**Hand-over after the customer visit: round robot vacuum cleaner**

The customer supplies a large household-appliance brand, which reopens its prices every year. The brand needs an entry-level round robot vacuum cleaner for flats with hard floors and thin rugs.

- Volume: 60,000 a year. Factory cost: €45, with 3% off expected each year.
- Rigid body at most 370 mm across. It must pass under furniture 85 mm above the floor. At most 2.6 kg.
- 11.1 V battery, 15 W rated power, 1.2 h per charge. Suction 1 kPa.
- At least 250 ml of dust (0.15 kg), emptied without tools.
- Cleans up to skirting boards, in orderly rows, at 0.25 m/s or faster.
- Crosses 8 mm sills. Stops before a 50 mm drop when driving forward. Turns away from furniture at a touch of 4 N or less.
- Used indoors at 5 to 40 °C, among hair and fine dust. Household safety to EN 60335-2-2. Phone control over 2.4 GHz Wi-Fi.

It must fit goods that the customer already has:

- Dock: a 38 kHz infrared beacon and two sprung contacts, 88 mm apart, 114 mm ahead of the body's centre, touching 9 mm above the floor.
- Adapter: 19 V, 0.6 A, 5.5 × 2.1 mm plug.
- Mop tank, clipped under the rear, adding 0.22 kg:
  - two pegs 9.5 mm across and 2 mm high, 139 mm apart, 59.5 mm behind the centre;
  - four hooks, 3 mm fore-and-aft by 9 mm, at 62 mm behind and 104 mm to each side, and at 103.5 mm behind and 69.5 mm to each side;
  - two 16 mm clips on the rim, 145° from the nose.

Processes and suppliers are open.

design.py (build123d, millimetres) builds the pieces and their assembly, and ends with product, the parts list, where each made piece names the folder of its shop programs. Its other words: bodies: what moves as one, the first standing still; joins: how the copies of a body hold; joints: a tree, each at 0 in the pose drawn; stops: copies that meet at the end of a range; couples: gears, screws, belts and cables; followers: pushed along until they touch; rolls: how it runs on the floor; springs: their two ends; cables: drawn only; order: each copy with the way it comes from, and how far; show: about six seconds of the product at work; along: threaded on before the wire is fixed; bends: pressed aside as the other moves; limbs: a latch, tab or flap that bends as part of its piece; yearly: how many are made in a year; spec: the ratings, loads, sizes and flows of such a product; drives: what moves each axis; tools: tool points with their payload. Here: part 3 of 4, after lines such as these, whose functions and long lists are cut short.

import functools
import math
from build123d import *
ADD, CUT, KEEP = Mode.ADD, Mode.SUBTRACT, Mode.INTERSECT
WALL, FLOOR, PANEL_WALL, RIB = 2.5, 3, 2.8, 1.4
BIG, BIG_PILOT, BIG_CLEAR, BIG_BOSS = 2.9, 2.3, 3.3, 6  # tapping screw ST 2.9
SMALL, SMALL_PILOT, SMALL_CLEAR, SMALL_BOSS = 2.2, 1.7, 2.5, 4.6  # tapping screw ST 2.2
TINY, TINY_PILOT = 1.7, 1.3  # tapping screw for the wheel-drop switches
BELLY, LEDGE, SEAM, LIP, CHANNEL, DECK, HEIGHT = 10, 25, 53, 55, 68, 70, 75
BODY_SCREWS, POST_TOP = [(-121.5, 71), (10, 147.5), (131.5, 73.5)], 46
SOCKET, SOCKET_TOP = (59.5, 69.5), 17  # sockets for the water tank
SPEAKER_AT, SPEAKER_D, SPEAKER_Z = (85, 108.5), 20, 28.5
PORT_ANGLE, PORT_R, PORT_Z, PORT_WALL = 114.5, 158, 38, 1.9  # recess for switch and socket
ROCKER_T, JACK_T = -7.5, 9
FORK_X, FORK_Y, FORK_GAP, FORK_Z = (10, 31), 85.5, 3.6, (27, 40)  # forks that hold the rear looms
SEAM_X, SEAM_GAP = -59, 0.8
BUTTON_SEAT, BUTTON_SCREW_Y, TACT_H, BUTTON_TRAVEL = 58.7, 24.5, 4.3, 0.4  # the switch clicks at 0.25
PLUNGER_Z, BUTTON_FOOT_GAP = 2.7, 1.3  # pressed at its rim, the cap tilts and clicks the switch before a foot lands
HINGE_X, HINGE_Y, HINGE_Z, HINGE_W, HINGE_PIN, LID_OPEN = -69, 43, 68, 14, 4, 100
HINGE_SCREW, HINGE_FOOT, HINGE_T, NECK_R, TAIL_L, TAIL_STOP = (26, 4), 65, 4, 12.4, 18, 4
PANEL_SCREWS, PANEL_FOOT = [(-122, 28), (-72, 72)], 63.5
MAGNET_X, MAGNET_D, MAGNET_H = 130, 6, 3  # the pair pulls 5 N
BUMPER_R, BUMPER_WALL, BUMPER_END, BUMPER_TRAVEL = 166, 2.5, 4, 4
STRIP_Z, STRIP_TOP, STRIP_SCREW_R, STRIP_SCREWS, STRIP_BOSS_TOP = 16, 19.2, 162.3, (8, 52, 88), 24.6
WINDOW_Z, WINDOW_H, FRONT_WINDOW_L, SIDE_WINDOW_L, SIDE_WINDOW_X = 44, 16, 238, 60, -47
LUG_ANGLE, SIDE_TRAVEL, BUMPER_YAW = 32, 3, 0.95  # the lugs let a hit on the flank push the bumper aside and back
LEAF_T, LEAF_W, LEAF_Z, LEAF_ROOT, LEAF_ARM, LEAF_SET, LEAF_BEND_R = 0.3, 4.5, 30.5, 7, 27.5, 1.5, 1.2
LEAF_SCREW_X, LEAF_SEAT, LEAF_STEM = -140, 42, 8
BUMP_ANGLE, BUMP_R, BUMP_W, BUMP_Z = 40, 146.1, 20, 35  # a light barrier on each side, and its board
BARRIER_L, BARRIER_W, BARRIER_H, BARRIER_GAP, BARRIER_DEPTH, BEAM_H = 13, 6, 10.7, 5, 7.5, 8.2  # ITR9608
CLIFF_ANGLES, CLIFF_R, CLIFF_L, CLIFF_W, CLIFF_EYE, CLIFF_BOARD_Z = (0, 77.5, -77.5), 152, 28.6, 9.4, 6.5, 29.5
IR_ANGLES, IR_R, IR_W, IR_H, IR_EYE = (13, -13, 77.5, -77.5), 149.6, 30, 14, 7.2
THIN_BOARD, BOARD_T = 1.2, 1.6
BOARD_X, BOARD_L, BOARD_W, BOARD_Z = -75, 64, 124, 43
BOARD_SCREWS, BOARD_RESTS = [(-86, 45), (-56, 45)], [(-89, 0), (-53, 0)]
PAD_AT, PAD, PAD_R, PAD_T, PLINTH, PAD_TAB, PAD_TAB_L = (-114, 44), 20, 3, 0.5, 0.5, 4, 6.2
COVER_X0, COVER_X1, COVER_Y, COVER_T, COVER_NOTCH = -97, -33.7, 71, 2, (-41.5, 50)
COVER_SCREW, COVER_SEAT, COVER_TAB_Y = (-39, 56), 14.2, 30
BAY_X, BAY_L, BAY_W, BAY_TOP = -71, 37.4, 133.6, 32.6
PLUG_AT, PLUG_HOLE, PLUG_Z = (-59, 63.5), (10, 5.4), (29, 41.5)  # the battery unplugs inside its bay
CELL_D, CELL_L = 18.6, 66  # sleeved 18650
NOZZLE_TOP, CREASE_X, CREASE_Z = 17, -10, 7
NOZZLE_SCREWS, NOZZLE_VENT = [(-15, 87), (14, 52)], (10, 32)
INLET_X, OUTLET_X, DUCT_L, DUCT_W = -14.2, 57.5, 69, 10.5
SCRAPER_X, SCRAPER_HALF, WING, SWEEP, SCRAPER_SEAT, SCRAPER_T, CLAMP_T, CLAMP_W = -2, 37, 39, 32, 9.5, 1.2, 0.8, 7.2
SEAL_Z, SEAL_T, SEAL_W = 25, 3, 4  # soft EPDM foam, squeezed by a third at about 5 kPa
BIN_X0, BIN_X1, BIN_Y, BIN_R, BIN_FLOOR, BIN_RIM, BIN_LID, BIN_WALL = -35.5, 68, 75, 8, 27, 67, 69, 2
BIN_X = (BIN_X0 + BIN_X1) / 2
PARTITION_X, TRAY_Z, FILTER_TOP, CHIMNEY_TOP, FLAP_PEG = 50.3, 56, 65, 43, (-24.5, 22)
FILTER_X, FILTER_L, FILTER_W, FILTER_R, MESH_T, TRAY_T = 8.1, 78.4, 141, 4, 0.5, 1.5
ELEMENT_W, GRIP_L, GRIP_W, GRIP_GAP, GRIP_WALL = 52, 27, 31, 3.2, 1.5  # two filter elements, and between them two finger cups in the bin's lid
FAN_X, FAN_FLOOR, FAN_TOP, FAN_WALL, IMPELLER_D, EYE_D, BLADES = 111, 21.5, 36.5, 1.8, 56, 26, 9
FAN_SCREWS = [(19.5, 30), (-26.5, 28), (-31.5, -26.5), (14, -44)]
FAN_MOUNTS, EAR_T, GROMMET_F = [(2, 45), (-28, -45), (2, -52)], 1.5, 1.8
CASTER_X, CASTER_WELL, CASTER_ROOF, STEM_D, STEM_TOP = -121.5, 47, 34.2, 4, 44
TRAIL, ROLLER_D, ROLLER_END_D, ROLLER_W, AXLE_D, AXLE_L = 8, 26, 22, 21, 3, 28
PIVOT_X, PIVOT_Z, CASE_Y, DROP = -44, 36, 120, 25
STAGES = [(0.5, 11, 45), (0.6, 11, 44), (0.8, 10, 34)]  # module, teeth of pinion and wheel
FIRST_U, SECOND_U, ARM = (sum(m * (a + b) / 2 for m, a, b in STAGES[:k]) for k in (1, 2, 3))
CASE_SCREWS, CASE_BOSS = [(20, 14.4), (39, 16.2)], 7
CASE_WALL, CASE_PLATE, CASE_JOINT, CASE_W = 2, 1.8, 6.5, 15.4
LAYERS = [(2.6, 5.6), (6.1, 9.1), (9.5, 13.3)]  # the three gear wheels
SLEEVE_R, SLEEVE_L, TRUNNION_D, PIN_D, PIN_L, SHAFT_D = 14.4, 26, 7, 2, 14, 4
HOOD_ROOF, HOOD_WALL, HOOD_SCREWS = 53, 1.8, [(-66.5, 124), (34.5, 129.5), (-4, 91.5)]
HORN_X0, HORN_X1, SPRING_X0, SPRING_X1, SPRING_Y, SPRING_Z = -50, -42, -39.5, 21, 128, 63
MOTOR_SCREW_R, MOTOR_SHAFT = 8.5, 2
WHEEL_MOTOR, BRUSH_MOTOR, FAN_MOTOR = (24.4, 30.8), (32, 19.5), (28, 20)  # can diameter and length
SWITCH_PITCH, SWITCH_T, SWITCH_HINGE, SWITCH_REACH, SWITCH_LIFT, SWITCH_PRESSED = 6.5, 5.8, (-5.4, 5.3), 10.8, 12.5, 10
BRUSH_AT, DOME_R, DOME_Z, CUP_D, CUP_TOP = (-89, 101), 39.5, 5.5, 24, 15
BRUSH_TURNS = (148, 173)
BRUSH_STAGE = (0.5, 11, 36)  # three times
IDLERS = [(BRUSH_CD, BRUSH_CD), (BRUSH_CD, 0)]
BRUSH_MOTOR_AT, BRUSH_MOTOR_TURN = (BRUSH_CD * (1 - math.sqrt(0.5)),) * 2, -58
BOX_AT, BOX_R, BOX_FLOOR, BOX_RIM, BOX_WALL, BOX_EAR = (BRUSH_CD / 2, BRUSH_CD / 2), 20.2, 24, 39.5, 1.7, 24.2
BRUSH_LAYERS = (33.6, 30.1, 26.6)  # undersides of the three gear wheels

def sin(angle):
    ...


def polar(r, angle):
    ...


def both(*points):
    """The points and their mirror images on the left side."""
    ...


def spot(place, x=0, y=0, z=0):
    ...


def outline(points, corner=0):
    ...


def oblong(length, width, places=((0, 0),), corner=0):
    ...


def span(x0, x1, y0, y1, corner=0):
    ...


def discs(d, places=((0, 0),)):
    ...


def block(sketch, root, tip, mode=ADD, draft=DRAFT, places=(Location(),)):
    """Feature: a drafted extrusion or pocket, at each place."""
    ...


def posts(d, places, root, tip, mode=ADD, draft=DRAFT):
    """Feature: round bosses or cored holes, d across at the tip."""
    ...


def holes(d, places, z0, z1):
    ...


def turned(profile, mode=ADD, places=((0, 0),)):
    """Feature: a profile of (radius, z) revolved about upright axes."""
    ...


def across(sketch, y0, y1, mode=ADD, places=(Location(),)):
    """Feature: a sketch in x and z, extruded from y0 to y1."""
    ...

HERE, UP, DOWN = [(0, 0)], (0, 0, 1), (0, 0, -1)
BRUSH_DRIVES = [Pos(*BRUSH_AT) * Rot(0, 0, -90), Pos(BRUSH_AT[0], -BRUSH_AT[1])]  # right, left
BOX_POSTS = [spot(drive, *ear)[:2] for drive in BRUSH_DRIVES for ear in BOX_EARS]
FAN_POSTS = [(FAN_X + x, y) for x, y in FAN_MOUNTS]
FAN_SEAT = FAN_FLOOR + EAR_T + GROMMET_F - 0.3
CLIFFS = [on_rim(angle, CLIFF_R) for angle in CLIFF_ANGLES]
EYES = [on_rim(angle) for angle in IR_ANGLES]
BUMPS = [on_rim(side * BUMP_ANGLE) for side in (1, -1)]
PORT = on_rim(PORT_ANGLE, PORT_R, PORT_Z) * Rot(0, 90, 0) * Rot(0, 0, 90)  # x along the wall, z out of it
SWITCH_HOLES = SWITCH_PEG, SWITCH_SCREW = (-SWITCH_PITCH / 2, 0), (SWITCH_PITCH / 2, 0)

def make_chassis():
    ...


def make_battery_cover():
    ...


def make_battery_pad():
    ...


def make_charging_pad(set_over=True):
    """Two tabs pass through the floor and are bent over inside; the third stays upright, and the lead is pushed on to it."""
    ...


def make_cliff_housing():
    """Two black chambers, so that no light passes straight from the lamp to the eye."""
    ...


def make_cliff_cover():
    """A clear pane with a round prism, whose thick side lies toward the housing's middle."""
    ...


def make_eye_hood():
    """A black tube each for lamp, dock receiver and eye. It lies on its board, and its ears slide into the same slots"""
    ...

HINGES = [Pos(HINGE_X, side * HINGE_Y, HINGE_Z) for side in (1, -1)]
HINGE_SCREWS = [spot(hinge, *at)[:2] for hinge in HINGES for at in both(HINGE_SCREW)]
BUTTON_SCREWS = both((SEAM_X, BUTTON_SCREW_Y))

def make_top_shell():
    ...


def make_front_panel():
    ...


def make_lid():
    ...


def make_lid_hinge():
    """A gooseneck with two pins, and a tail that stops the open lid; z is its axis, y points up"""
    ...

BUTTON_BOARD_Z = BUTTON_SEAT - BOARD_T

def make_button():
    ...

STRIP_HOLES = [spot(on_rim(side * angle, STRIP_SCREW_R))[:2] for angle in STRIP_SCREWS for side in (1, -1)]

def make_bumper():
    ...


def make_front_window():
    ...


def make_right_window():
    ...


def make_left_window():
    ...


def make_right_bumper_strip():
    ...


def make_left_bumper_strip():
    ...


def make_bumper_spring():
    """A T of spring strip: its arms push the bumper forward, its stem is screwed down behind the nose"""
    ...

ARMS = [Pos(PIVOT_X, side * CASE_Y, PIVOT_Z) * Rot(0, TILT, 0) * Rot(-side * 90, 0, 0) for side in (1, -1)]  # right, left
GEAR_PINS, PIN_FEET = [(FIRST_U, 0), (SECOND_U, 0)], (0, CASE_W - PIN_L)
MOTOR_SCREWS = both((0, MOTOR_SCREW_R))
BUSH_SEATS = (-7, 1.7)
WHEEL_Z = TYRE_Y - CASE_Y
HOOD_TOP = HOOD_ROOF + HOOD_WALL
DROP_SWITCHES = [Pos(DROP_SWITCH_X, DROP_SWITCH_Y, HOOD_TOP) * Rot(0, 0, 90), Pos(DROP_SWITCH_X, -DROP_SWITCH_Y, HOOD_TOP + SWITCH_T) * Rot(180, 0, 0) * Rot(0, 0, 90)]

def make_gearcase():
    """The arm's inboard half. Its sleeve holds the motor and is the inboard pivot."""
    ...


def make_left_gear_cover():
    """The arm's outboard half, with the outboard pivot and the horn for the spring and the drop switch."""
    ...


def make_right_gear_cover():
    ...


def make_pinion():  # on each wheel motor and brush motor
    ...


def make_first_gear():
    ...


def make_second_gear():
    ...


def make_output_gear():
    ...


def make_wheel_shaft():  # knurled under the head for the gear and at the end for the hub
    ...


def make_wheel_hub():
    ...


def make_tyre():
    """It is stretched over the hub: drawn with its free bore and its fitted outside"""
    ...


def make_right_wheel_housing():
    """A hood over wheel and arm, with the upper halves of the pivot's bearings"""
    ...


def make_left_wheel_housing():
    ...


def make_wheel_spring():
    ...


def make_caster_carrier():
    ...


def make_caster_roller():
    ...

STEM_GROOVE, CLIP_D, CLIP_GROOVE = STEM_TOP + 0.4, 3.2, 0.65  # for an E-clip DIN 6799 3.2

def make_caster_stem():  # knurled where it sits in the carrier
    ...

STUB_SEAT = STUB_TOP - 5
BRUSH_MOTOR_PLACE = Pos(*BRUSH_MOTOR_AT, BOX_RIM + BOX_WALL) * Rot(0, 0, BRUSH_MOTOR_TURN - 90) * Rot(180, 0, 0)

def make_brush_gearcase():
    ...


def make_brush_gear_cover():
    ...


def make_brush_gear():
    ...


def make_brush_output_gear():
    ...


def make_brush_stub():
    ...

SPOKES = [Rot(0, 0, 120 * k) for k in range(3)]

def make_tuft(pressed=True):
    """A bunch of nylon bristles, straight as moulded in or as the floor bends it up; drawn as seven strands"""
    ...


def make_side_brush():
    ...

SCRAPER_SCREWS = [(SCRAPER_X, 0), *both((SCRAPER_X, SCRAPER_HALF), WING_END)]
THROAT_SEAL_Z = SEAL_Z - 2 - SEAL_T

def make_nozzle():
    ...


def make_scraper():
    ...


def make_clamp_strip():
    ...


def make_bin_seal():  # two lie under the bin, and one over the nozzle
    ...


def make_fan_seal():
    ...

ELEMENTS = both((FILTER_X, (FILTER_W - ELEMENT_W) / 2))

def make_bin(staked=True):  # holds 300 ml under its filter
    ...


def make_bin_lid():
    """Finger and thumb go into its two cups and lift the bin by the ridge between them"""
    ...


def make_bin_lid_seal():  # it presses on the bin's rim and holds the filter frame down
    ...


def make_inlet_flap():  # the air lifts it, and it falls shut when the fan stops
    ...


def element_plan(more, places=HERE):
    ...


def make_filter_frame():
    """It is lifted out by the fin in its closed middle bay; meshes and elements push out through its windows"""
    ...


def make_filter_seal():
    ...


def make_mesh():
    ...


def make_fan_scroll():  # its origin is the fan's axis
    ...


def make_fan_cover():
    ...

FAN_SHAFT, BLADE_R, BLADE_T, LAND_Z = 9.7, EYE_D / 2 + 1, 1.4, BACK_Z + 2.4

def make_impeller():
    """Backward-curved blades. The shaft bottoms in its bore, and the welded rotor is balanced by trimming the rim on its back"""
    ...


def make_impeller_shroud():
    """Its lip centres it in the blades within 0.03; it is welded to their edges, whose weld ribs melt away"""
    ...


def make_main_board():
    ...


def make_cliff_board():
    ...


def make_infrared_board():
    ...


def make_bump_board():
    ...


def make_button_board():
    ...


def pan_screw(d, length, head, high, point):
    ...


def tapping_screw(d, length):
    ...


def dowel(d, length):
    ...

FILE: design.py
def ring(outside, bore, high, edge=0):
    with BuildPart() as part:
        posts(outside, HERE, 0, high, draft=0)
        holes(bore, HERE, 0, high)
        if edge:
            chamfer(part.edges().filter_by(GeomType.CIRCLE), edge)
    return part.part


def motor_tabs(d, count=2):
    return [(-d / 3, 0), (d / 3, 0), (0, d / 3)][:count]


def motor_can(d, length, thread, encoder=False, tabs=2):
    """Its face lies on z = 0, and its shaft points to +z."""
    with BuildPart() as motor:
        posts(d, HERE, 2.5 - length, 0, draft=0)
        fillet(motor.faces().sort_by(Axis.Z)[-1].edges(), 0.9)
        posts(d - 1, HERE, -length, 2.5 - length, draft=0)
        posts(6, HERE, -length - 1.2, 1.2, draft=0)
        block(oblong(0.4, 2.4, motor_tabs(d, tabs)), -length - 2.5, -length, draft=0)
        if encoder:  # board with two Hall sensors and a six-way socket
            posts(d - 2, HERE, -length - 2.4, -length - 1.2, draft=0)
            block(oblong(3.6, 11, [(-8.4, 0)]), -length - 7, -length - 2.4, draft=0)
            block(oblong(1.6, 3, both((6, 4))), -length - 5.5, -length - 2.4, draft=0)
        holes(MOTOR_SHAFT + 0.04, HERE, -length - 3, 2)
        holes(thread, MOTOR_SCREWS, -3.5, 0)
    return motor.part


def motor_rotor(length, shaft, encoder=False):
    with BuildPart() as rotor:
        posts(MOTOR_SHAFT, HERE, -length - (5.6 if encoder else 1), shaft, draft=0)
        chamfer(rotor.faces().sort_by(Axis.Z)[-1].edges(), 0.2)
        if encoder:
            posts(11, HERE, -length - 5.6, -length - 3, draft=0)  # magnet disc
    return rotor.part


def make_battery():
    """Three cells and their protection board in one sleeve."""
    with BuildPart() as pack:
        across(discs(CELL_D, [(-CELL_D / 2 + 0.1, CELL_D / 2)]), -CELL_L - 0.5, CELL_L + 0.5)
        across(discs(CELL_D, [(CELL_D / 2 - 0.1, CELL_D / 2)]), -CELL_L - 0.5, 0)
        across(span(-CELL_D / 2, CELL_D / 2, 2, CELL_D - 2), -CELL_L - 0.5, 0)
        across(span(-CELL_D / 2, CELL_D - 1, 2, 9, 1), 0, CELL_L - 8)
    return pack.part


def make_battery_connector():
    """The socket that snaps into the bay's roof and the pack's plug, drawn as one"""
    half, wide, roof = PLUG_HOLE[0] / 2 - 0.15, PLUG_HOLE[1] - 0.3, BAY_TOP + WALL
    with BuildPart() as connector:
        block(oblong(2 * half, wide), *PLUG_Z, draft=0)
        block(oblong(2 * half + 2.4, wide), BAY_TOP - 1.2, BAY_TOP, draft=0)
        across(outline([(half - 0.1, roof), (half + 0.65, roof), (half - 0.1, roof + 4)]), -1.5, 1.5, places=[Rot(0, 0, turn) for turn in (0, 180)])
    return connector.part


def make_pleated_filter():
    """Its soft edge band grips in the frame."""
    high, pleats = FILTER_TOP - TRAY_Z - TRAY_T - MESH_T, 16
    fold = [(FILTER_L * (k / (2 * pleats) - 0.5), 0.2 + (high - 1.6) * (k % 2)) for k in range(2 * pleats + 1)]
    with BuildPart() as pack:
        block(element_plan(0.44), high, 0)
        block(element_plan(-1.5), 0, high, CUT, 0)
        with BuildPart():
            across(outline([*fold, *[(x, z + 1.2) for x, z in reversed(fold)]]), 1 - ELEMENT_W / 2, ELEMENT_W / 2 - 1)
            block(element_plan(-1), 0, high, KEEP, 0)
    return pack.part


def make_light_barrier():
    with BuildPart() as fork:
        block(oblong(BARRIER_W, BARRIER_L), 0, BARRIER_H, draft=0)
        block(oblong(BARRIER_W, BARRIER_GAP), BARRIER_H - BARRIER_DEPTH, BARRIER_H, CUT, 0)
    return fork.part


def make_switch_case():
    with BuildPart() as case:
        block(span(-6.4, 6.4, -1.5, 5, 0.4), 0, SWITCH_T, draft=0)
        block(oblong(0.5, 3.5, [(x, -3.25) for x in (-5.08, 0, 5.08)]), 2.3, 3.5, draft=0)
        holes(2, SWITCH_HOLES, 0, SWITCH_T)
        block(oblong(2.5, 2.8, [(-1.5, 3.6)]), 2.05, 3.75, CUT, 0)
        holes(1.3, [SWITCH_HINGE], 1.2, 4.6)
    return case.part


def make_switch_lever():
    with BuildPart() as lever:
        posts(1.2, [SWITCH_HINGE], 1.3, 4.5, draft=0)
        block(span(0, SWITCH_REACH, -0.15, 0.15), 1.3, 4.5, draft=0, places=[Pos(*SWITCH_HINGE) * Rot(0, 0, SWITCH_LIFT)])
        across(discs(1.6, [(-1.5, SWITCH_T / 2)]), 4, 6.06)  # plunger
    return lever.part


def make_rocker_housing():
    with BuildPart() as housing:
        block(oblong(15, 10.5, corner=1), 0, 1.5, draft=0)
        block(oblong(13.2, 8.2), -10.5, 0, draft=0)
        across(outline([(6.55, -0.8), (6.75, -PORT_WALL), (7.3, -2.4), (6.55, -6.8)]), -1.9, 1.9, places=[Rot(0, 0, turn) for turn in (0, 180)])  # snap wedges
        block(oblong(11.2, 6.8), -4, 2, CUT, 0)
        across(discs(1.3, [(0, 0.75)]), -3.85, 3.85, CUT)
        block(oblong(0.8, 2.8, [(0, 0), (5, 0)]), -16.5, -10.5, draft=0)
    return housing.part


def make_rocker():
    with BuildSketch() as side:
        Circle(5.45)
        Polygon((0, 1.05), (5.45, 2.1), (5.45, -2), (-5.45, -2), (-5.45, 2.1), align=None, mode=KEEP)
    with BuildPart() as rocker:
        across(side.sketch, -3.25, 3.25, places=[Pos(0, 0, 0.75) * Rot(0, -11, 0)])
        across(discs(1.2, [(0, 0.75)]), -3.8, 3.8)
    return rocker.part


def make_charging_socket():
    with BuildPart() as jack:
        turned([(0, -13), (3.25, -13), (3.25, -8), (4, -8), (4, 0), (5, 0), (5, 2), (2.9, 2), (2.9, -7), (1, -7), (1, 0.5), (0, 0.5)])
    return jack.part


def make_socket_nut():
    with BuildPart() as nut:
        with BuildSketch():
            RegularPolygon(6.5, 6, major_radius=False, rotation=30)
            Circle(4, mode=CUT)
        extrude(amount=4)
        turned([(0, 0), (6.5, 0), (7.6, 0.8), (7.6, 3.2), (6.5, 4), (0, 4)], KEEP)
    return nut.part


def make_tact_body():
    with BuildPart() as body:
        block(oblong(6, 6), 0, 3.5, draft=0)
        block(oblong(9, 0.7, both((0, 2.25))), 0, 0.3, draft=0)
        holes(3.7, HERE, PLUNGER_Z - BUTTON_TRAVEL, 3.5)
    return body.part


def make_speaker():
    with BuildPart() as speaker:  # it speaks downward
        turned([(SPEAKER_D / 2, 0), (SPEAKER_D / 2, 1), (8.1, 1), (7.6, 2.5), (5, 2.5), (5, 4), (0, 4), (0, 0.6), (3.6, 1.4), (7.6, 0.5), (8.4, 0.5), (8.4, 0)])
        block(oblong(1.7, 3.8, [(-6.1, 0)]), 2.4, 3.1, draft=0)
    return speaker.part


def make_grommet():
    with BuildPart() as grommet:
        f = GROMMET_F
        turned([(2.5, -f), (5.4, -f), (6, 0.6 - f), (6, 0), (4, 0), (4, EAR_T), (6, EAR_T), (6, EAR_T + f - 0.6), (5.4, EAR_T + f), (2.5, EAR_T + f)])
    return grommet.part


def make_e_clip():
    with BuildPart() as clip:
        add(ring(7, CLIP_D, 0.6))
        block(outline([(0, -1.35), (1, -1.35), (4, -2), (4, 2), (1, 1.35), (0, 1.35)]), 0, 0.6, CUT, 0)
    return clip.part

# ---------------------------------------------------------------- places

FLIP, UPRIGHT = Rot(180, 0, 0), Rot(0, 90, 0) * Rot(0, 0, 90)
FAN_MOTOR_PLACE = Pos(FAN_X, 0, FAN_TOP + FAN_WALL) * FLIP
BRUSHES = [Pos(BRUSH_AT[0], side * BRUSH_AT[1]) * Rot(0, 0, turn) for side, turn in zip((1, -1), BRUSH_TURNS)]
IR_BOARDS = [eye * Pos(IR_R, 0, WINDOW_Z) * UPRIGHT for eye in EYES]
BUMP_BOARDS = [bump * Pos(BUMP_R, 0, BUMP_Z) * UPRIGHT for bump in BUMPS]
TACT = Pos(SEAM_X, 0, BUTTON_SEAT)
ROLLER_AT = (CASTER_X + TRAIL, 0, ROLLER_D / 2)
ROCKER, JACK = PORT * Pos(ROCKER_T, 0), PORT * Pos(JACK_T, 0)


def brush_train(turn):
    """How the second idler, the first idler and the motor's pinion stand when the output has this turn."""
    turns = []
    for toward in (180, 270, 45):
        turn = toward - BRUSH_STAGE[2] / BRUSH_STAGE[1] * (turn - toward - 180)
        turns.append(turn)
    return turns


TRAINS = [brush_train(BRUSH_TURNS[0] + 90), brush_train(BRUSH_TURNS[1])]


def screws(d, length, places, z, way=Location()):
    return [Pos(*at[:2], z) * way * tapping_screw(d, length) for at in places]


if __name__ == "__main__":
    gearcase, hood, pinion_, pin, bush = make_gearcase(), make_right_wheel_housing(), make_pinion(), dowel(PIN_D, PIN_L), ring(8, SHAFT_D, 4, 0.2)
    first_gear, second_gear, output_gear, shaft, hub, tyre = make_first_gear(), make_second_gear(), make_output_gear(), make_wheel_shaft(), make_wheel_hub(), make_tyre()
    wheel_motor, wheel_rotor, spring = motor_can(*WHEEL_MOTOR, 2.5, True), motor_rotor(WHEEL_MOTOR[1], 7, True), make_wheel_spring()
    brush_motor, brush_rotor, brush_gear, brush_output = motor_can(*BRUSH_MOTOR, 2), motor_rotor(BRUSH_MOTOR[1], 7.7), make_brush_gear(), make_brush_output_gear()
    brush_case, brush_cover, stub, brush, tuft = make_brush_gearcase(), make_brush_gear_cover(), make_brush_stub(), make_side_brush(), make_tuft()
    switch, lever, pad, cliff_cover, cliff_board, ir_board = make_switch_case(), make_switch_lever(), make_charging_pad(), make_cliff_cover(), make_cliff_board(), make_infrared_board()
    cliff_housing, eye_hood, bump_board, barrier, mesh, element = make_cliff_housing(), make_eye_hood(), make_bump_board(), make_light_barrier(), make_mesh(), make_pleated_filter()
    hinge, magnet, seal, grommet, washer = make_lid_hinge(), dowel(MAGNET_D, MAGNET_H), make_bin_seal(), make_grommet(), ring(9, 4.3, 0.8)
    m2, m25 = pan_screw(2, 4, 4, 1.6, 0.24), pan_screw(2.5, 5, 5, 2.1, 0.3)
    assembly = Compound(children=[
        Location() * make_chassis(),  # Chassis-1
        Location() * make_top_shell(),  # Top shell-1
        *screws(BIG, 9.5, both(*BODY_SCREWS), POST_TOP - WALL, FLIP),  # Body screw
        *screws(BIG, 9.5, both(SOCKET), SOCKET_TOP - 2, FLIP),  # Body screw
        Location() * make_front_panel(),  # Front panel-1
        *screws(BIG, 9.5, both(*PANEL_SCREWS), PANEL_FOOT - 2, FLIP),  # Panel screw
        Location() * make_lid(),  # Lid-1
        *[place * Rot(90, 0, 0) * hinge for place in HINGES],  # Lid hinge
        *screws(SMALL, 9.5, HINGE_SCREWS, HINGE_FOOT - HINGE_T, FLIP),  # Hinge screw
        *[Pos(MAGNET_X, 0, z) * magnet for z in (CHANNEL - MAGNET_H, CHANNEL + 0.2)],  # Magnet
        Pos(SEAM_X, 0) * make_button(),  # Button-1
        Pos(SEAM_X, 0, BUTTON_BOARD_Z) * make_button_board(),  # Button board-1
        TACT * make_tact_body(),  # Tactile switch-1
        TACT * Pos(0, 0, PLUNGER_Z) * dowel(3.5, TACT_H - PLUNGER_Z),  # Tactile switch plunger-1
        *screws(SMALL, 6.5, BUTTON_SCREWS, BUTTON_BOARD_Z, FLIP),  # Button board screw
        Location() * make_bumper(),  # Bumper-1
        Location() * make_front_window(),  # Front window-1
        Location() * make_right_window(),  # Right window-1
        Location() * make_left_window(),  # Left window-1
        Location() * make_right_bumper_strip(),  # Right bumper strip-1
        Location() * make_left_bumper_strip(),  # Left bumper strip-1
        *screws(SMALL, 6.5, STRIP_HOLES, STRIP_Z + 1.8, FLIP),  # Strip screw
        Location() * make_bumper_spring(),  # Bumper spring-1
        *screws(BIG, 6.5, [(LEAF_SCREW_X, 0)], LEAF_SEAT + LEAF_T),  # Spring screw
        *[place * bump_board for place in BUMP_BOARDS],  # Bump board
        *[place * Pos(0, 0, THIN_BOARD) * barrier for place in BUMP_BOARDS],  # Light barrier
        *[place * switch for place in DROP_SWITCHES],  # Microswitch
        *[place * lever for place in DROP_SWITCHES],  # Microswitch lever
        *screws(TINY, 10, [spot(place, *SWITCH_SCREW) for place in DROP_SWITCHES], HOOD_TOP + SWITCH_T),  # Switch screw
        *[place * cliff_housing for place in CLIFFS],  # Cliff housing
        *[place * Rot(0, 0, turn) * cliff_cover for place in CLIFFS for turn in (0, 180)],  # Cliff cover
        *[place * Pos(0, 0, CLIFF_BOARD_Z) * cliff_board for place in CLIFFS],  # Cliff board
        *screws(SMALL, 13, [spot(place) for place in CLIFFS], CLIFF_BOARD_Z + THIN_BOARD),  # Cliff screw
        *[place * ir_board for place in IR_BOARDS],  # Infrared board
        *[place * Pos(0, 0, THIN_BOARD) * eye_hood for place in IR_BOARDS],  # Eye hood
        Pos(BOARD_X, 0, BOARD_Z) * make_main_board(),  # Main board-1
        *screws(BIG, 9.5, both(*BOARD_SCREWS), BOARD_Z + BOARD_T),  # Board screw
        *[Pos(*at, BELLY - PLINTH - PAD_T) * Rot(0, 0, turn) * pad for at, turn in zip(both(PAD_AT), (0, 180))],  # Charging pad
        Pos(BAY_X, 0, BAY_TOP - CELL_D) * make_battery(),  # Battery-1
        Pos(*PLUG_AT) * make_battery_connector(),  # Battery connector-1
        Location() * make_battery_cover(),  # Battery cover-1
        Pos(BAY_X, 0, BELLY + COVER_T) * make_battery_pad(),  # Battery pad-1
        *screws(SMALL, 6.5, both(COVER_SCREW), COVER_SEAT - 1.6, FLIP),  # Cover screw
        ROCKER * make_rocker_housing(),  # Main switch-1
        ROCKER * make_rocker(),  # Main switch rocker-1
        JACK * make_charging_socket(),  # Charging socket-1
        JACK * Pos(0, 0, -PORT_WALL - 4) * make_socket_nut(),  # Socket nut-1
        Pos(*SPEAKER_AT, SPEAKER_Z) * make_speaker(),  # Speaker-1
        Pos(CASTER_X, 0) * make_caster_carrier(),  # Caster carrier-1
        Pos(CASTER_X, 0) * make_caster_stem(),  # Caster stem-1
        Pos(CASTER_X, 0, STEM_GROOVE + 0.02) * Rot(0, 0, -90) * make_e_clip(),  # Caster clip-1
        Pos(*ROLLER_AT) * Rot(90, 0, 0) * make_caster_roller(),  # Caster roller-1
        Pos(*ROLLER_AT) * Rot(90, 0, 0) * Pos(0, 0, -AXLE_L / 2) * dowel(AXLE_D, AXLE_L),  # Caster axle-1
        *[arm * gearcase for arm in ARMS],  # Gearcase
        ARMS[0] * make_right_gear_cover(),  # Right gear cover-1
        ARMS[1] * make_left_gear_cover(),  # Left gear cover-1
        *[arm * screw for arm in ARMS for screw in screws(SMALL, 6.5, both(*CASE_SCREWS), CASE_JOINT + CASE_PLATE + 0.2)],  # Gearcase screw
        *[arm * wheel_motor for arm in ARMS],  # Wheel motor
        *[arm * wheel_rotor for arm in ARMS],  # Wheel motor shaft
        *[arm * Pos(*at, CASE_PLATE + 0.4) * m25 for arm in ARMS for at in MOTOR_SCREWS],  # Wheel motor screw
        *[arm * Pos(0, 0, LAYERS[0][0] - 0.5) * pinion_ for arm in ARMS],  # Pinion
        *[arm * Pos(*at, z) * pin for arm in ARMS for at, z in zip(GEAR_PINS, PIN_FEET)],  # Gear pin
        *[arm * Pos(FIRST_U, 0) * first_gear for arm in ARMS],  # First gear
        *[arm * Pos(SECOND_U, 0) * second_gear for arm in ARMS],  # Second gear
        *[arm * Pos(ARM, 0) * output_gear for arm in ARMS],  # Output gear
        *[arm * Pos(ARM, 0, z) * bush for arm in ARMS for z in BUSH_SEATS],  # Bush
        *[arm * Pos(ARM, 0) * shaft for arm in ARMS],  # Wheel shaft
        *[arm * Pos(ARM, 0, WHEEL_Z) * hub for arm in ARMS],  # Wheel hub
        *[arm * Pos(ARM, 0, WHEEL_Z) * tyre for arm in ARMS],  # Tyre
        Location() * hood,  # Right wheel housing-1
        Location() * make_left_wheel_housing(),  # Left wheel housing-1
        *screws(BIG, 9.5, both(*HOOD_SCREWS), PIVOT_Z + 2.5),  # Housing screw
        *[Pos(SPRING_X0, side * SPRING_Y, SPRING_Z) * Rot(0, 90, 0) * Rot(0, 0, side * 90) * spring for side in (1, -1)],  # Wheel spring
        *[drive * brush_case for drive in BRUSH_DRIVES],  # Brush gearcase
        *[drive * brush_cover for drive in BRUSH_DRIVES],  # Brush gear cover
        *screws(BIG, 9.5, BOX_POSTS, BOX_RIM + BOX_WALL),  # Brush drive screw
        *[drive * BRUSH_MOTOR_PLACE * brush_motor for drive in BRUSH_DRIVES],  # Brush motor
        *[drive * BRUSH_MOTOR_PLACE * brush_rotor for drive in BRUSH_DRIVES],  # Brush motor shaft
        *[drive * BRUSH_MOTOR_PLACE * Pos(*at, BOX_WALL) * m2 for drive in BRUSH_DRIVES for at in MOTOR_SCREWS],  # Motor screw
        *[drive * Pos(*BRUSH_MOTOR_AT, BRUSH_LAYERS[0] - 0.1) * Rot(0, 0, turns[2]) * pinion_ for drive, turns in zip(BRUSH_DRIVES, TRAINS)],  # Pinion
        *[drive * Pos(*at, BOX_FLOOR) * pin for drive in BRUSH_DRIVES for at in IDLERS],  # Gear pin
        *[drive * Pos(*IDLERS[k], BRUSH_LAYERS[k]) * Rot(0, 0, turns[1 - k]) * brush_gear for drive, turns in zip(BRUSH_DRIVES, TRAINS) for k in (0, 1)],  # Brush gear
        *[place * brush_output for place in BRUSHES],  # Brush output gear
        *[place * stub for place in BRUSHES],  # Brush stub
        *screws(SMALL, 6.5, both(BRUSH_AT), STUB_SEAT, FLIP),  # Stub screw
        *[place * brush for place in BRUSHES],  # Side brush
        *[place * spoke * tuft for place in BRUSHES for spoke in SPOKES],  # Tuft
        Location() * make_nozzle(),  # Nozzle-1
        *screws(SMALL, 6.5, both(*NOZZLE_SCREWS), NOZZLE_TOP + 2),  # Nozzle screw
        Location() * make_scraper(),  # Scraper-1
        Pos(0, 0, SCRAPER_SEAT - SCRAPER_T - CLAMP_T) * make_clamp_strip(),  # Clamp strip-1
        *screws(SMALL, 6.5, SCRAPER_SCREWS, SCRAPER_SEAT - SCRAPER_T - CLAMP_T, FLIP),  # Scraper screw
        *[Pos(x, 0, z) * seal for x, z in ((INLET_X, SEAL_Z), (OUTLET_X, SEAL_Z), (INLET_X, THROAT_SEAL_Z))],  # Bin seal
        Location() * make_bin(),  # Bin-1
        Location() * make_inlet_flap(),  # Inlet flap-1
        Location() * make_filter_frame(),  # Filter frame-1
        Pos(0, 0, TRAY_Z - SEAL_T) * make_filter_seal(),  # Filter seal-1
        *[Pos(*at, TRAY_Z + TRAY_T) * mesh for at in ELEMENTS],  # Mesh
        *[Pos(*at, TRAY_Z + TRAY_T + MESH_T) * element for at in ELEMENTS],  # Filter
        Location() * make_bin_lid(),  # Bin lid-1
        Pos(0, 0, BIN_LID - SEAL_T) * make_bin_lid_seal(),  # Bin lid seal-1
        Pos(0, 0, FAN_FLOOR - SEAL_T) * make_fan_seal(),  # Fan seal-1
        Pos(FAN_X, 0) * make_fan_scroll(),  # Fan scroll-1
        Pos(FAN_X, 0) * make_fan_cover(),  # Fan cover-1
        *screws(SMALL, 6.5, [(FAN_X + x, y) for x, y in FAN_SCREWS], FAN_TOP + FAN_WALL),  # Fan cover screw
        FAN_MOTOR_PLACE * motor_can(*FAN_MOTOR, 2, tabs=3),  # Fan motor-1
        FAN_MOTOR_PLACE * motor_rotor(FAN_MOTOR[1], FAN_SHAFT),  # Fan motor shaft-1
        *[FAN_MOTOR_PLACE * Pos(*at, FAN_WALL) * m2 for at in MOTOR_SCREWS],  # Motor screw
        Pos(FAN_X, 0) * make_impeller(),  # Impeller-1
        Pos(FAN_X, 0) * make_impeller_shroud(),  # Impeller shroud-1
        *[Pos(x, y, FAN_FLOOR) * grommet for x, y in FAN_POSTS],  # Fan mount
        *[Pos(x, y, FAN_SEAT) * washer for x, y in FAN_POSTS],  # Fan washer
        *screws(BIG, 9.5, FAN_POSTS, FAN_SEAT + 0.8),  # Fan screw
    ])


# ---------------------------------------------------------------- product

def copies(name, first, last=None):
    return [f"{name}-{k}" for k in range(first, (last or first) + 1)]


def made(name, material, finish, **more):
    return {name: {"folder": name.lower().replace(" ", "_"), "material": material, "finish": finish, **more}}


def bought(name, what, material, finish, grams, **more):
    return {name: {"bought": what, "material": material, "finish": finish, "grams": grams, **more}}


def motor(name, what, grams, thread, pitch):
    threads = [{"male": False, "d": thread, "pitch": pitch, "from": [x, y, 0], "to": [x, y, -3.5]} for x, y in MOTOR_SCREWS]
    return {**bought(name, what, "steel", "zinc steel", grams - 1, threads=threads), **bought(name + " shaft", what, "steel", "steel", 1)}


def way(place, x=0, y=0, z=1):
    return tuple(round(a - b, 6) for a, b in zip(spot(place, x, y, z), spot(place)))


def put(names, come_from=UP, travel=60, **more):
    return {"put": [names] if isinstance(names, str) else names, "from": come_from, "travel": travel, **more}


def group(name, first, *steps):
    return {"group": name, "steps": [{"put": [first] if isinstance(first, str) else first}, *steps]}


def hinged(name, on, at, axis, **more):
    return {"name": name, "type": "hinge", "on": on, "moves": name, "at": at, "axis": axis, **more}


def meshes(follows, drive, stage, between):
    return {"follows": follows, "drive": drive, "ratio": -stage[2] / stage[1], "between": between}


SHELL, GLOSS, BLACK, WHITE, INFRARED = "#2e2e32 plastic", "#46464b plastic", "#1c1c1e plastic", "white plastic", "#1a1416 plastic"
POM, SIDES, AHEAD, LEFTWARD = "acetal (POM)", ("right", "left"), (-1, 0, 0), (0, -1, 0)
SWITCH, MAIN_SWITCH, TACTILE = "lever microswitch KW10, 12.8 x 6.5 x 5.8, 3 A", "rectangular rocker switch 15 x 10.5, cut-out 13.5 x 8.5, 1-pole, 3 A", "SMD tact switch TS-1102S, 6 x 6 x 4.3, 2.6 N"

PIECES = {
    **{key: value for name in ("Chassis", "Top shell", "Bumper", "Right bumper strip", "Left bumper strip", "Battery cover", "Nozzle") for key, value in made(name, "ABS", SHELL).items()},
    **{key: value for name in ("Gearcase", "Right gear cover", "Left gear cover", "Right wheel housing", "Left wheel housing", "Brush gear cover", "Fan scroll", "Fan cover", "Cliff housing", "Eye hood") for key, value in made(name, "ABS", BLACK).items()},
    **{key: value for name in ("Wheel hub", "Caster carrier", "Impeller", "Impeller shroud") for key, value in made(name, POM, BLACK).items()},
    **{key: value for name in ("Pinion", "First gear", "Second gear", "Output gear", "Brush gear", "Brush output gear", "Brush stub") for key, value in made(name, POM, WHITE).items()},
    **{key: value for name in ("Front window", "Right window", "Left window") for key, value in made(name, "PC", INFRARED).items()},
    **{key: value for name in ("Main board", "Cliff board", "Infrared board", "Bump board", "Button board") for key, value in made(name, "FR4", "green").items()},
    **{key: value for name in ("Bin seal", "Bin lid seal", "Fan seal", "Filter seal", "Battery pad") for key, value in made(name, "foam", "dark grey foam").items()},
    **made("Front panel", "ABS", GLOSS), **made("Lid", "ABS", GLOSS), **made("Button", "ABS", "#e8e8ea paint"), **made("Brush gearcase", "PA6", BLACK), **made("Lid hinge", "PA6-GF30", BLACK),
    **made("Cliff cover", "PC", "clear"), **made("Bin", "PC", "clear", set=True), **made("Bin lid", "PC", "clear"), **made("Filter frame", "ABS", "#6f9cc8 plastic"),
    **made("Inlet flap", "silicone", "white rubber", flexible=True), **made("Mesh", "fabric", "white fabric"),
    **made("Caster roller", POM, SHELL), **made("Caster stem", "cold-heading steel C10C", "zinc steel"), **made("Wheel shaft", "cold-heading steel C10C", "nickel"),
    **made("Tyre", "TPE", "#38383a rubber"), **made("Scraper", "TPE", "#242426 rubber"), **made("Side brush", "TPE", "#f2dc3c plastic"),
    **made("Wheel spring", "spring steel", "zinc steel"), **made("Bumper spring", "stainless spring steel 301", "stainless steel", flexible=True),
    **made("Clamp strip", "stainless steel 304", "stainless steel"), **made("Charging pad", "steel DC01", "nickel", set=True),
    **{name: {"bought": "TAPPING 2.9x9.5", "finish": "blackened steel"} for name in ("Body screw", "Panel screw", "Board screw", "Housing screw", "Brush drive screw", "Fan screw")},
    **{name: {"bought": "TAPPING 2.2x6.5", "finish": "blackened steel"} for name in ("Button board screw", "Strip screw", "Cover screw", "Gearcase screw", "Stub screw", "Nozzle screw", "Fan cover screw")},
    "Hinge screw": {"bought": "TAPPING 2.2x9.5", "finish": "blackened steel"}, "Switch screw": {"bought": "TAPPING 1.7x10"},
    "Scraper screw": {"bought": "TAPPING 2.2x6.5", "finish": "nickel"}, "Cliff screw": {"bought": "TAPPING 2.2x13"}, "Spring screw": {"bought": "TAPPING 2.9x6.5"},
    "Motor screw": {"bought": "ISO7045 M2x4"}, "Wheel motor screw": {"bought": "ISO7045 M2.5x5"},  # both have a dry nylon locking patch, which is not drawn
    "Fan washer": {"bought": "ISO7089 M4"}, "Magnet": {"bought": "MAGNET 6x3"},
    "Gear pin": {"bought": "ISO2338 2x14"}, "Caster axle": {"bought": "ISO2338 3x28"}, "Caster clip": {"bought": "DIN6799 3.2"},
    "Charging socket": {"bought": "JACK 5.5x2.1"}, "Socket nut": {"bought": "ISO4035 M8x1"},
    **motor("Wheel motor", "brushed DC motor 370 with Hall encoder and knurled shaft, 12 V 2 W, 6000 rpm, stall 0.011 N m at 0.8 A", 58, 2.5, 0.45),
    **motor("Brush motor", "brushed DC motor 500 with knurled shaft, 12 V 1 W, 6000 rpm, stall 0.006 N m at 0.4 A", 42, 2, 0.4),
    **motor("Fan motor", "brushless blower motor with driver and knurled shaft, 12 V 8 W, 14000 rpm", 50, 2, 0.4),
    **bought("Battery", "lithium-ion battery pack 3 x 18650, 11.1 V 2000 mAh, with protection board and thermistor", "steel", "#2a6fd0 plastic", 150),
    **bought("Battery connector", "keyed 3-way wire connector, 2.5 pitch, 3 A, socket for a 10 x 5.4 panel hole with its plug", "pa66", WHITE, 0.8),
    **bought("Bush", "sintered bronze bush 4 x 8 x 4", "sintered bronze SINT-A50, oil-soaked", "bronze, brass-coloured", 1),
    **bought("Microswitch", SWITCH, "pbt", "black plastic", 0.5), **bought("Microswitch lever", SWITCH, "stainless steel 301", "stainless steel", 0.1),
    **bought("Main switch", MAIN_SWITCH, "pa66", "black plastic", 1.4), **bought("Main switch rocker", MAIN_SWITCH, "pa66", "black plastic", 0.5),
    **bought("Tactile switch", TACTILE, "pa6", "black plastic", 0.25), **bought("Tactile switch plunger", TACTILE, "pom", "grey plastic", 0.025),
    **bought("Light barrier", "slotted photo interrupter ITR9608-F, 13 x 6 x 10.7, gap 5", "pc", "black plastic", 0.6),  # its four leads are not drawn
    **bought("Speaker", "mylar speaker, 20 across, 32 ohm, 0.25 W", "zinc steel", "zinc steel", 2.5),
    **bought("Fan mount", "rubber grommet for an 8 mm hole, 8 x 5, 1.5 mm panel", "rubber", "black rubber", 0.5, flexible=True),
    **bought("Filter", "pleated HEPA filter element 79 x 53 x 7", "paper", "white", 5.2),
    **bought("Tuft", "tuft of nylon bristles, 46 long", "nylon", "#17171a plastic", 0.4, flexible=True),
}

BIN = ["Bin-1", "Inlet flap-1", "Filter frame-1", "Filter seal-1", *copies("Mesh", 1, 2), *copies("Filter", 1, 2), "Bin lid-1", "Bin lid seal-1"]
BODIES = {
    "frame": ["Chassis-1", "Top shell-1"],
    "bumper": ["Bumper-1", "Front window-1", "Right window-1", "Left window-1", "Right bumper strip-1", "Left bumper strip-1", *copies("Strip screw", 1, 6)],
    "lid": ["Lid-1", "Magnet-2", *copies("Lid hinge", 1, 2), *copies("Hinge screw", 1, 4)],
    "button": ["Button-1", "Tactile switch plunger-1"], "main switch": ["Main switch rocker-1"], "bin": BIN,
    "fan": ["Fan motor shaft-1", "Impeller-1", "Impeller shroud-1"],
    "caster": ["Caster carrier-1", "Caster stem-1", "Caster clip-1", "Caster axle-1"], "roller": ["Caster roller-1"]}
JOINS = [
    *[[pane, "Bumper-1", "weld"] for pane in ("Front window-1", "Right window-1", "Left window-1")],  # by ultrasound, as are the cliff covers and the impeller; the ridges that melt are not drawn
    *[[pane, f"Cliff housing-{k // 2 + 1}", "weld"] for k, pane in enumerate(copies("Cliff cover", 1, 6))], *[[f"Light barrier-{n}", f"Bump board-{n}", "solder"] for n in (1, 2)],
    *[[pad, "Chassis-1", "stake"] for pad in copies("Charging pad", 1, 2)],
    ["Magnet-1", "Top shell-1", "glue"], ["Magnet-2", "Lid-1", "glue"], ["Tactile switch-1", "Button board-1", "solder"], ["Button-1", "Tactile switch plunger-1", "rests"],
    ["Main switch-1", "Chassis-1", "snap"], ["Battery connector-1", "Chassis-1", "snap"], ["Speaker-1", "Chassis-1", "glue"], ["Battery pad-1", "Battery cover-1", "glue"],
    ["Caster stem-1", "Caster carrier-1", "press"], ["Caster axle-1", "Caster carrier-1", "snap"], ["Caster clip-1", "Caster stem-1", "snap"],
    ["Bin seal-1", "Chassis-1", "glue"], ["Bin seal-2", "Fan scroll-1", "glue"], ["Bin seal-3", "Chassis-1", "glue"], ["Fan seal-1", "Fan scroll-1", "glue"], ["Filter seal-1", "Filter frame-1", "glue"],
    ["Bin-1", "Inlet flap-1", "stake"], ["Bin lid-1", "Bin-1", "snap"], ["Bin lid seal-1", "Bin lid-1", "glue"], *[[element, "Filter frame-1", "press"] for element in copies("Filter", 1, 2)],
    ["Impeller-1", "Fan motor shaft-1", "press"], ["Impeller shroud-1", "Impeller-1", "weld"]]
JOINTS = [
    {"name": "bumper", "type": "turn-slide", "on": "frame", "moves": "bumper", "at": (-BUMPER_R, 0, WINDOW_Z), "axis": (1, 0, 0), "about": UP,
     "range": {"slide": [0, BUMPER_TRAVEL], "turn": [-BUMPER_YAW, BUMPER_YAW]}, "after": {"bumper.slide": BUMPER_TRAVEL / 2}},  # a hit on the flank swings it aside as it goes back
    hinged("lid", "frame", (HINGE_X, 0, HINGE_Z), LEFTWARD, range=[0, LID_OPEN], holds_by="hand"),  # two magnets hold it shut, and open it leans on its stops
    {"name": "button", "type": "slide", "on": "frame", "moves": "button", "at": (SEAM_X, 0, HEIGHT), "axis": DOWN, "range": [0, BUTTON_TRAVEL], "holds_by": ["Tactile switch plunger-1", "Tactile switch-1"]},
    hinged("main switch", "frame", spot(ROCKER, z=0.75), way(ROCKER, 0, 1, 0), range=[0, 22], holds_by=["Main switch rocker-1", "Main switch-1"]),
    {"name": "bin", "type": "slide", "on": "frame", "moves": "bin", "at": (BIN_X, 0, BIN_RIM), "axis": UP, "range": [0, 55], "comes_out": True, "holds_by": "hand", "after": {"lid": LID_OPEN}},  # in use the shut lid's ribs keep it on its seals
    hinged("fan", "frame", (FAN_X, 0, FAN_TOP), UP),
    hinged("caster", "frame", (CASTER_X, 0, CASTER_ROOF), UP), hinged("roller", "caster", ROLLER_AT, LEFTWARD)]
STOPS = [
    {"joint": "bumper.slide", "at": 0, "between": ["Bumper-1", "Top shell-1"]}, {"joint": "bumper.slide", "at": BUMPER_TRAVEL, "between": ["Bumper-1", "Chassis-1"]},
    {"joint": "lid", "at": 0, "between": ["Lid-1", "Top shell-1"]}, {"joint": "lid", "at": LID_OPEN, "between": ["Lid hinge-1", "Top shell-1"]},
    {"joint": "bin", "at": 0, "between": ["Bin-1", "Top shell-1"]}, {"joint": "button", "at": BUTTON_TRAVEL, "between": ["Tactile switch plunger-1", "Tactile switch-1"]}]
DRIVES = [{"joint": "fan", "by": ["Fan motor-1", "Fan motor shaft-1"], "rated": 0.004, "peak": 0.012, "speed": 14000 * 6}]
COUPLES, FOLLOWERS, SPRINGS, WHEEL_STEPS, BRUSH_STEPS = [], [], [], [], []

for n, (side, arm, drive) in enumerate(zip(SIDES, ARMS, BRUSH_DRIVES), 1):
    one = lambda name, more=0: f"{name}-{n + more}"
    two = lambda name, more=0: copies(name, 2 * n - 1 + more, 2 * n + more)
    cover, housing, out, inward = f"{side.title()} gear cover-1", f"{side.title()} wheel housing-1", way(arm), way(arm, z=-1)
    case_screws, tufts, (first_idler, second_idler) = copies("Gearcase screw", 4 * n - 3, 4 * n), copies("Tuft", 3 * n - 2, 3 * n), two("Brush gear")
    BODIES.update({
        f"{side} arm": [one("Gearcase"), cover, one("Wheel motor"), *two("Gear pin"), *two("Bush"), *two("Wheel motor screw"), *case_screws],
        f"{side} wheel": [one("Wheel hub"), one("Tyre"), one("Wheel shaft"), one("Output gear")],
        f"{side} second gear": [one("Second gear")], f"{side} first gear": [one("First gear")], f"{side} wheel rotor": [one("Wheel motor shaft"), one("Pinion")],
        f"{side} brush": [one("Brush output gear"), one("Brush stub"), one("Stub screw"), one("Side brush"), *tufts],
        f"{side} second idler": [second_idler], f"{side} first idler": [first_idler], f"{side} brush rotor": [one("Brush motor shaft"), one("Pinion", 2)],
        f"{side} drop lever": [one("Microswitch lever")]})
    JOINS += [  # the shafts' knurls are not drawn
        *[[part, one("Gearcase"), "press"] for part in two("Gear pin") + two("Bush")], *[[part, one("Brush gearcase"), "press"] for part in two("Gear pin", 4)],
        [one("Pinion"), one("Wheel motor shaft"), "press"], [one("Pinion", 2), one("Brush motor shaft"), "press"],
        [one("Wheel shaft"), one("Output gear"), "press"], [one("Wheel shaft"), one("Wheel hub"), "press"], [one("Tyre"), one("Wheel hub"), "press"],
        [one("Side brush"), one("Brush stub"), "snap"], *[[one("Side brush"), part, "overmould"] for part in tufts]]
    JOINTS += [
        hinged(f"{side} arm", "frame", spot(arm), (0, 1, 0), range=[0, DROP], lifted=True),
        *[hinged(f"{side} {name}", f"{side} arm", spot(arm, u), LEFTWARD) for name, u in (("wheel", ARM), ("second gear", SECOND_U), ("first gear", FIRST_U), ("wheel rotor", 0))],
        *[hinged(f"{side} {name}", "frame", spot(drive, *at, BOX_FLOOR), UP) for name, at in (("brush", (0, 0)), ("second idler", IDLERS[1]), ("first idler", IDLERS[0]), ("brush rotor", BRUSH_MOTOR_AT))],
        hinged(f"{side} drop lever", "frame", spot(DROP_SWITCHES[n - 1], *SWITCH_HINGE, SWITCH_T / 2), way(DROP_SWITCHES[n - 1], z=-1), range=[0, 10.5])]
    STOPS += [{"joint": f"{side} arm", "at": at, "between": [cover, housing]} for at in (0, DROP)]
    FOLLOWERS += [{"joint": f"{side} drop lever", "between": [one("Microswitch lever"), cover], "toward": -1}]
    COUPLES += [
        meshes(f"{side} second gear", f"{side} wheel", STAGES[2], [one("Second gear"), one("Output gear")]),
        meshes(f"{side} first gear", f"{side} second gear", STAGES[1], [one("First gear"), one("Second gear")]),
        meshes(f"{side} wheel rotor", f"{side} first gear", STAGES[0], [one("Pinion"), one("First gear")]),
        meshes(f"{side} second idler", f"{side} brush", BRUSH_STAGE, [second_idler, one("Brush output gear")]),
        meshes(f"{side} first idler", f"{side} second idler", BRUSH_STAGE, [first_idler, second_idler]),
        meshes(f"{side} brush rotor", f"{side} first idler", BRUSH_STAGE, [one("Pinion", 2), first_idler])]
    DRIVES += [  # greased gears; on a hard floor 55.6 to 1 gives 88 rpm and 0.3 m/s, and 35 to 1 gives the brushes 140 rpm
        {"joint": f"{side} wheel", "by": [one("Wheel motor"), one("Wheel motor shaft")], "rated": 0.09, "peak": 0.4, "speed": 88 * 6},
        {"joint": f"{side} brush", "by": [one("Brush motor"), one("Brush motor shaft")], "rated": 0.025, "peak": 0.13, "speed": 140 * 6}]
    SPRINGS += [{"copy": one("Wheel spring"), "from": [f"{side} arm", (SPRING_X0, out[1] * SPRING_Y, SPRING_Z)], "to": ["frame", (SPRING_X1, out[1] * SPRING_Y, SPRING_Z)]}]
    WHEEL_STEPS += [
        group(f"{side} axle", one("Output gear"), put(one("Wheel shaft"), out)),
        group(f"{side} tyre and hub", one("Wheel hub"), put(one("Tyre"), inward)),
        group(f"{side} wheel module", one("Gearcase"), put(two("Bush")[0], inward), put([two("Bush")[1], *two("Gear pin")], out), put([one("Wheel motor"), one("Wheel motor shaft")], inward),
              put([*two("Wheel motor screw"), one("Pinion")], out), put(one("First gear"), out), put(one("Second gear"), out), put(f"@{side} axle", out),
              put(f"@{side} tyre and hub", inward), put(cover, out), put(case_screws, out)),  # the hub is pressed on while an anvil can back the shaft's end
        put(f"@{side} wheel module", travel=80), put(housing), put([one("Housing screw", k) for k in (0, 2, 4)]),
        put([one("Microswitch"), one("Microswitch lever")]), put(one("Switch screw")), put(one("Wheel spring"))]  # the spring is stretched and hooked into its two eyes
    BRUSH_STEPS += [
        group(f"{side} brush motor", one("Brush gear cover"), put([one("Brush motor"), one("Brush motor shaft")]), put([*two("Motor screw"), one("Pinion", 2)], DOWN)),
        group(f"{side} brush drive", one("Brush gearcase"), put(two("Gear pin", 4)), put(one("Brush output gear")), put(second_idler), put(first_idler), put(f"@{side} brush motor")),
        put(f"@{side} brush drive"), put(two("Brush drive screw")), put(one("Brush stub"), DOWN), put(one("Stub screw"), DOWN)]

ORDER = [
    {"put": ["Chassis-1"]},
    put(copies("Charging pad", 1, 2), DOWN), put(["Main switch-1", "Main switch rocker-1"], way(PORT), 30), put("Charging socket-1", way(PORT), 30),
    {"put": ["Socket nut-1"], "path": [way(PORT, z=-14), (0, 0, 40)]}, put(["Speaker-1", "Bin seal-1"]), put(["Bin seal-3", "Battery connector-1"], DOWN),
    *[step for n in (1, 2, 3) for step in (group(f"cliff housing {n}", f"Cliff housing-{n}", put(copies("Cliff cover", 2 * n - 1, 2 * n), DOWN)), put(f"@cliff housing {n}", DOWN))],
    put(copies("Cliff board", 1, 3)), put(copies("Cliff screw", 1, 3)),
    group("roller and axle", "Caster roller-1", put("Caster axle-1", LEFTWARD)),
    group("caster", "Caster carrier-1", put("Caster stem-1", DOWN), put("@roller and axle", DOWN)),
    put("@caster", DOWN), {"put": ["Caster clip-1"], "path": [(0, 8, 0), (0, 0, 30)]},
    group("nozzle", "Nozzle-1", put("Scraper-1", DOWN), put("Clamp strip-1", DOWN), put(copies("Scraper screw", 1, 5), DOWN)),
    put("@nozzle", DOWN), put(copies("Nozzle screw", 1, 4)),
    *WHEEL_STEPS, *BRUSH_STEPS,
    group("impeller", "Impeller-1", put("Impeller shroud-1", DOWN)),
    group("fan rotor and cover", "Fan cover-1", put(["Fan motor-1", "Fan motor shaft-1"]), put(copies("Motor screw", 5, 6), DOWN), put("@impeller", DOWN)),
    group("fan", "Fan scroll-1", put(copies("Fan mount", 1, 3)), put("Fan seal-1", DOWN), put("Bin seal-2"), put("@fan rotor and cover"), put(copies("Fan cover screw", 1, 4))),
    put("@fan"), put(copies("Fan washer", 1, 3)), put(copies("Fan screw", 1, 3)),
    *[step for n, place in enumerate(BUMP_BOARDS, 1) for step in (group(f"bump sensor {n}", f"Bump board-{n}", put(f"Light barrier-{n}", way(place))), put(f"@bump sensor {n}"))],
    *[step for n, place in enumerate(IR_BOARDS, 1) for step in (group(f"eye {n}", f"Infrared board-{n}", put(f"Eye hood-{n}", way(place))), put(f"@eye {n}"))],
    put("Bumper spring-1"), put("Spring screw-1"), put("Main board-1"), put(copies("Board screw", 1, 4)),
    group("filter", "Filter frame-1", put("Filter seal-1", DOWN), put(copies("Mesh", 1, 2)), put(copies("Filter", 1, 2))),
    group("bin lid", "Bin lid-1", put("Bin lid seal-1", DOWN)),
    group("bin", "Bin-1", put("Inlet flap-1"), put("@filter"), put("@bin lid")),
    group("lid", "Lid-1", put("Magnet-2", DOWN), put(copies("Lid hinge", 1, 2), DOWN), put(copies("Hinge screw", 1, 4), DOWN)),
    group("button board", "Button board-1", put(["Tactile switch-1", "Tactile switch plunger-1"])),
    group("top", "Top shell-1", put("Magnet-1"), put("Button-1", DOWN), put("@button board", DOWN), put(copies("Button board screw", 1, 2), DOWN),
          put("@bin"), put("@lid"), put("Front panel-1"), put(copies("Panel screw", 1, 4), DOWN)),
    put("@top", travel=80), put(copies("Body screw", 1, 8), DOWN),
    group("bumper", "Bumper-1", put("Front window-1", AHEAD), put("Right window-1", (0, 1, 0)), put("Left window-1", LEFTWARD)),
    {"put": ["@bumper"], "path": [(0, 0, 2), (-180, 0, 0)]}, put("Right bumper strip-1", DOWN), put("Left bumper strip-1", DOWN), put(copies("Strip screw", 1, 6), DOWN),
    put("Battery-1", DOWN), group("battery cover", "Battery cover-1", put("Battery pad-1")),
    {"put": ["@battery cover"], "turn": {"at": (COVER_X0, 0, BELLY), "axis": (0, 1, 0), "angle": 35}, "path": [(0, 0, -40)]}, put(copies("Cover screw", 1, 2), DOWN),
    *[step for n, side in enumerate(SIDES) for step in (group(f"{side} brush", copies("Tuft", 3 * n + 1, 3 * n + 3), put(f"Side brush-{n + 1}")), put(f"@{side} brush", DOWN))]]

# Keyed sockets on the main board: x, y, ways and pitch (2.5 is JST XH, 2 PH, 1.5 ZH, 1.25 PicoBlade). Plugs that fit each other's sockets have the same job and pins.
# Those along the sides run in x, the others in y. The plugs of the main switch and the charging socket pass through their holes in the chassis.
SOCKETS = {
    **{f"{side} {name}": (x, s * y, ways, pitch) for side, s in zip(SIDES, (1, -1)) for name, x, y, ways, pitch in (
        ("eye", -102, 23.8, 5, 1.5), ("bump", -102, 32.8, 3, 1.5), ("brush", -102, 40.3, 2, 2), ("cliff", -102, 48.2, 4, 1.25), ("side eye", -100.2, 57, 5, 1.5), ("wheel", -85.2, 57, 8, 2))},
    "battery": (-70.2, 57, 3, 2.5), "switch": (-60.4, 57, 2, 2.5), "speaker": (-53.3, 57, 2, 1.25), "socket": (-47.6, 57, 2, 1.5),
    "nose cliff": (-102, 14, 4, 1.25), "pads": (-102, -14, 2, 1.5), "fan": (-55, -57, 3, 2), "button": (-78, 17, 3, 1.25)}
CLIFF_LEAD, IR_LEAD, BUMP_LEAD, BUTTON_LEAD = (-0.5, -11.3), (0, 5.4), (0, 13.5), (0, 12)  # where the leads are soldered; their dabs of glue for relief are not drawn
LEAD_PITCH = 1.5
SIGNAL_WIRE, MOTOR_WIRE, POWER_WIRE = 0.8, 1, 1.3  # AWG 28, 26 and 22
PAIR, TRIPLE, PACK_CORES = {1: "red", 2: "black"}, {1: "red", 2: "white", 3: "black"}, {1: "red", 2: "black", 3: "white"}
CLIFF_CORES, EYE_CORES = {1: "red", 2: "orange", 3: "white", 4: "black"}, {1: "red", 2: "orange", 3: "white", 4: "green", 5: "black"}


def loom(socket, cores, d, points, ends, arrives, body="frame"):
    """A bundle from a socket on the main board through the points; cores gives the colour at each pin, and ends the terminal of each."""
    x, y, ways, pitch = SOCKETS[socket]
    row, plug, count = Vector(1, 0, 0) if abs(y) > 50 else Vector(0, 1, 0), Vector(0, 0, 6), len(cores)
    starts = [Vector(x, y, BOARD_Z + BOARD_T) + row * pitch * (pin - (ways + 1) / 2) for pin in cores]
    middle = lambda places: sum(map(Vector, places), Vector()) / count
    path, sections = [middle(starts) + plug, *map(Vector, points), middle(ends)], []
    for a, b, c in zip(path, path[1:], path[2:]):
        heading = ((b - a).normalized() + (c - b).normalized()).normalized()
        row = (row - heading * row.dot(heading)).normalized()
        sections.append(Plane(b, row, heading))
    r = d / 2 / sin(180 / count) if count > 1 else 0
    return [{"d": d, "finish": f"{colour} plastic", "through": [
        ["frame", tuple(start), UP], ["frame", tuple(start + plug), UP],
        *[["frame", tuple(section.from_local_coords(polar(r, 180 - 360 * k / count))), tuple(section.z_dir)] for section in sections], [body, end, arrives]]}
        for k, (colour, start, end) in enumerate(zip(cores.values(), starts, ends))]


def solder_pads(place, lead, z, cores):
    return [spot(place, lead[0] + LEAD_PITCH * (pin - (len(cores) + 1) / 2), lead[1], z) for pin in cores]


def sensor_loom(socket, cores, points, place, lead, z=-SIGNAL_WIRE / 2):
    return loom(socket, cores, SIGNAL_WIRE, points, solder_pads(place, lead, z, cores), DOWN)


def through_forks(side, above):
    return [(x, side * FORK_Y, FORK_Z[0] + above) for x in (FORK_X[0] - 7, *FORK_X, FORK_X[1] + 6)]


def motor_ends(place, size, count=2):
    return [spot(place, *tab, -size[1] - 1.8) for tab in motor_tabs(size[0], count)]


def pack_lead(x, colour):
    """From the plug to the far end of the protection board: long enough to take the pack out before it is unplugged."""
    top = BAY_TOP - CELL_D + 9
    return {"d": POWER_WIRE, "finish": f"{colour} plastic", "through": [
        ["frame", (x, PLUG_AT[1], PLUG_Z[0]), DOWN], ["frame", (x, PLUG_AT[1] - 4.6, top + 1.4), LEFTWARD], ["frame", (x, 10, top + 5), LEFTWARD], ["frame", (x, 5, top), DOWN]]}
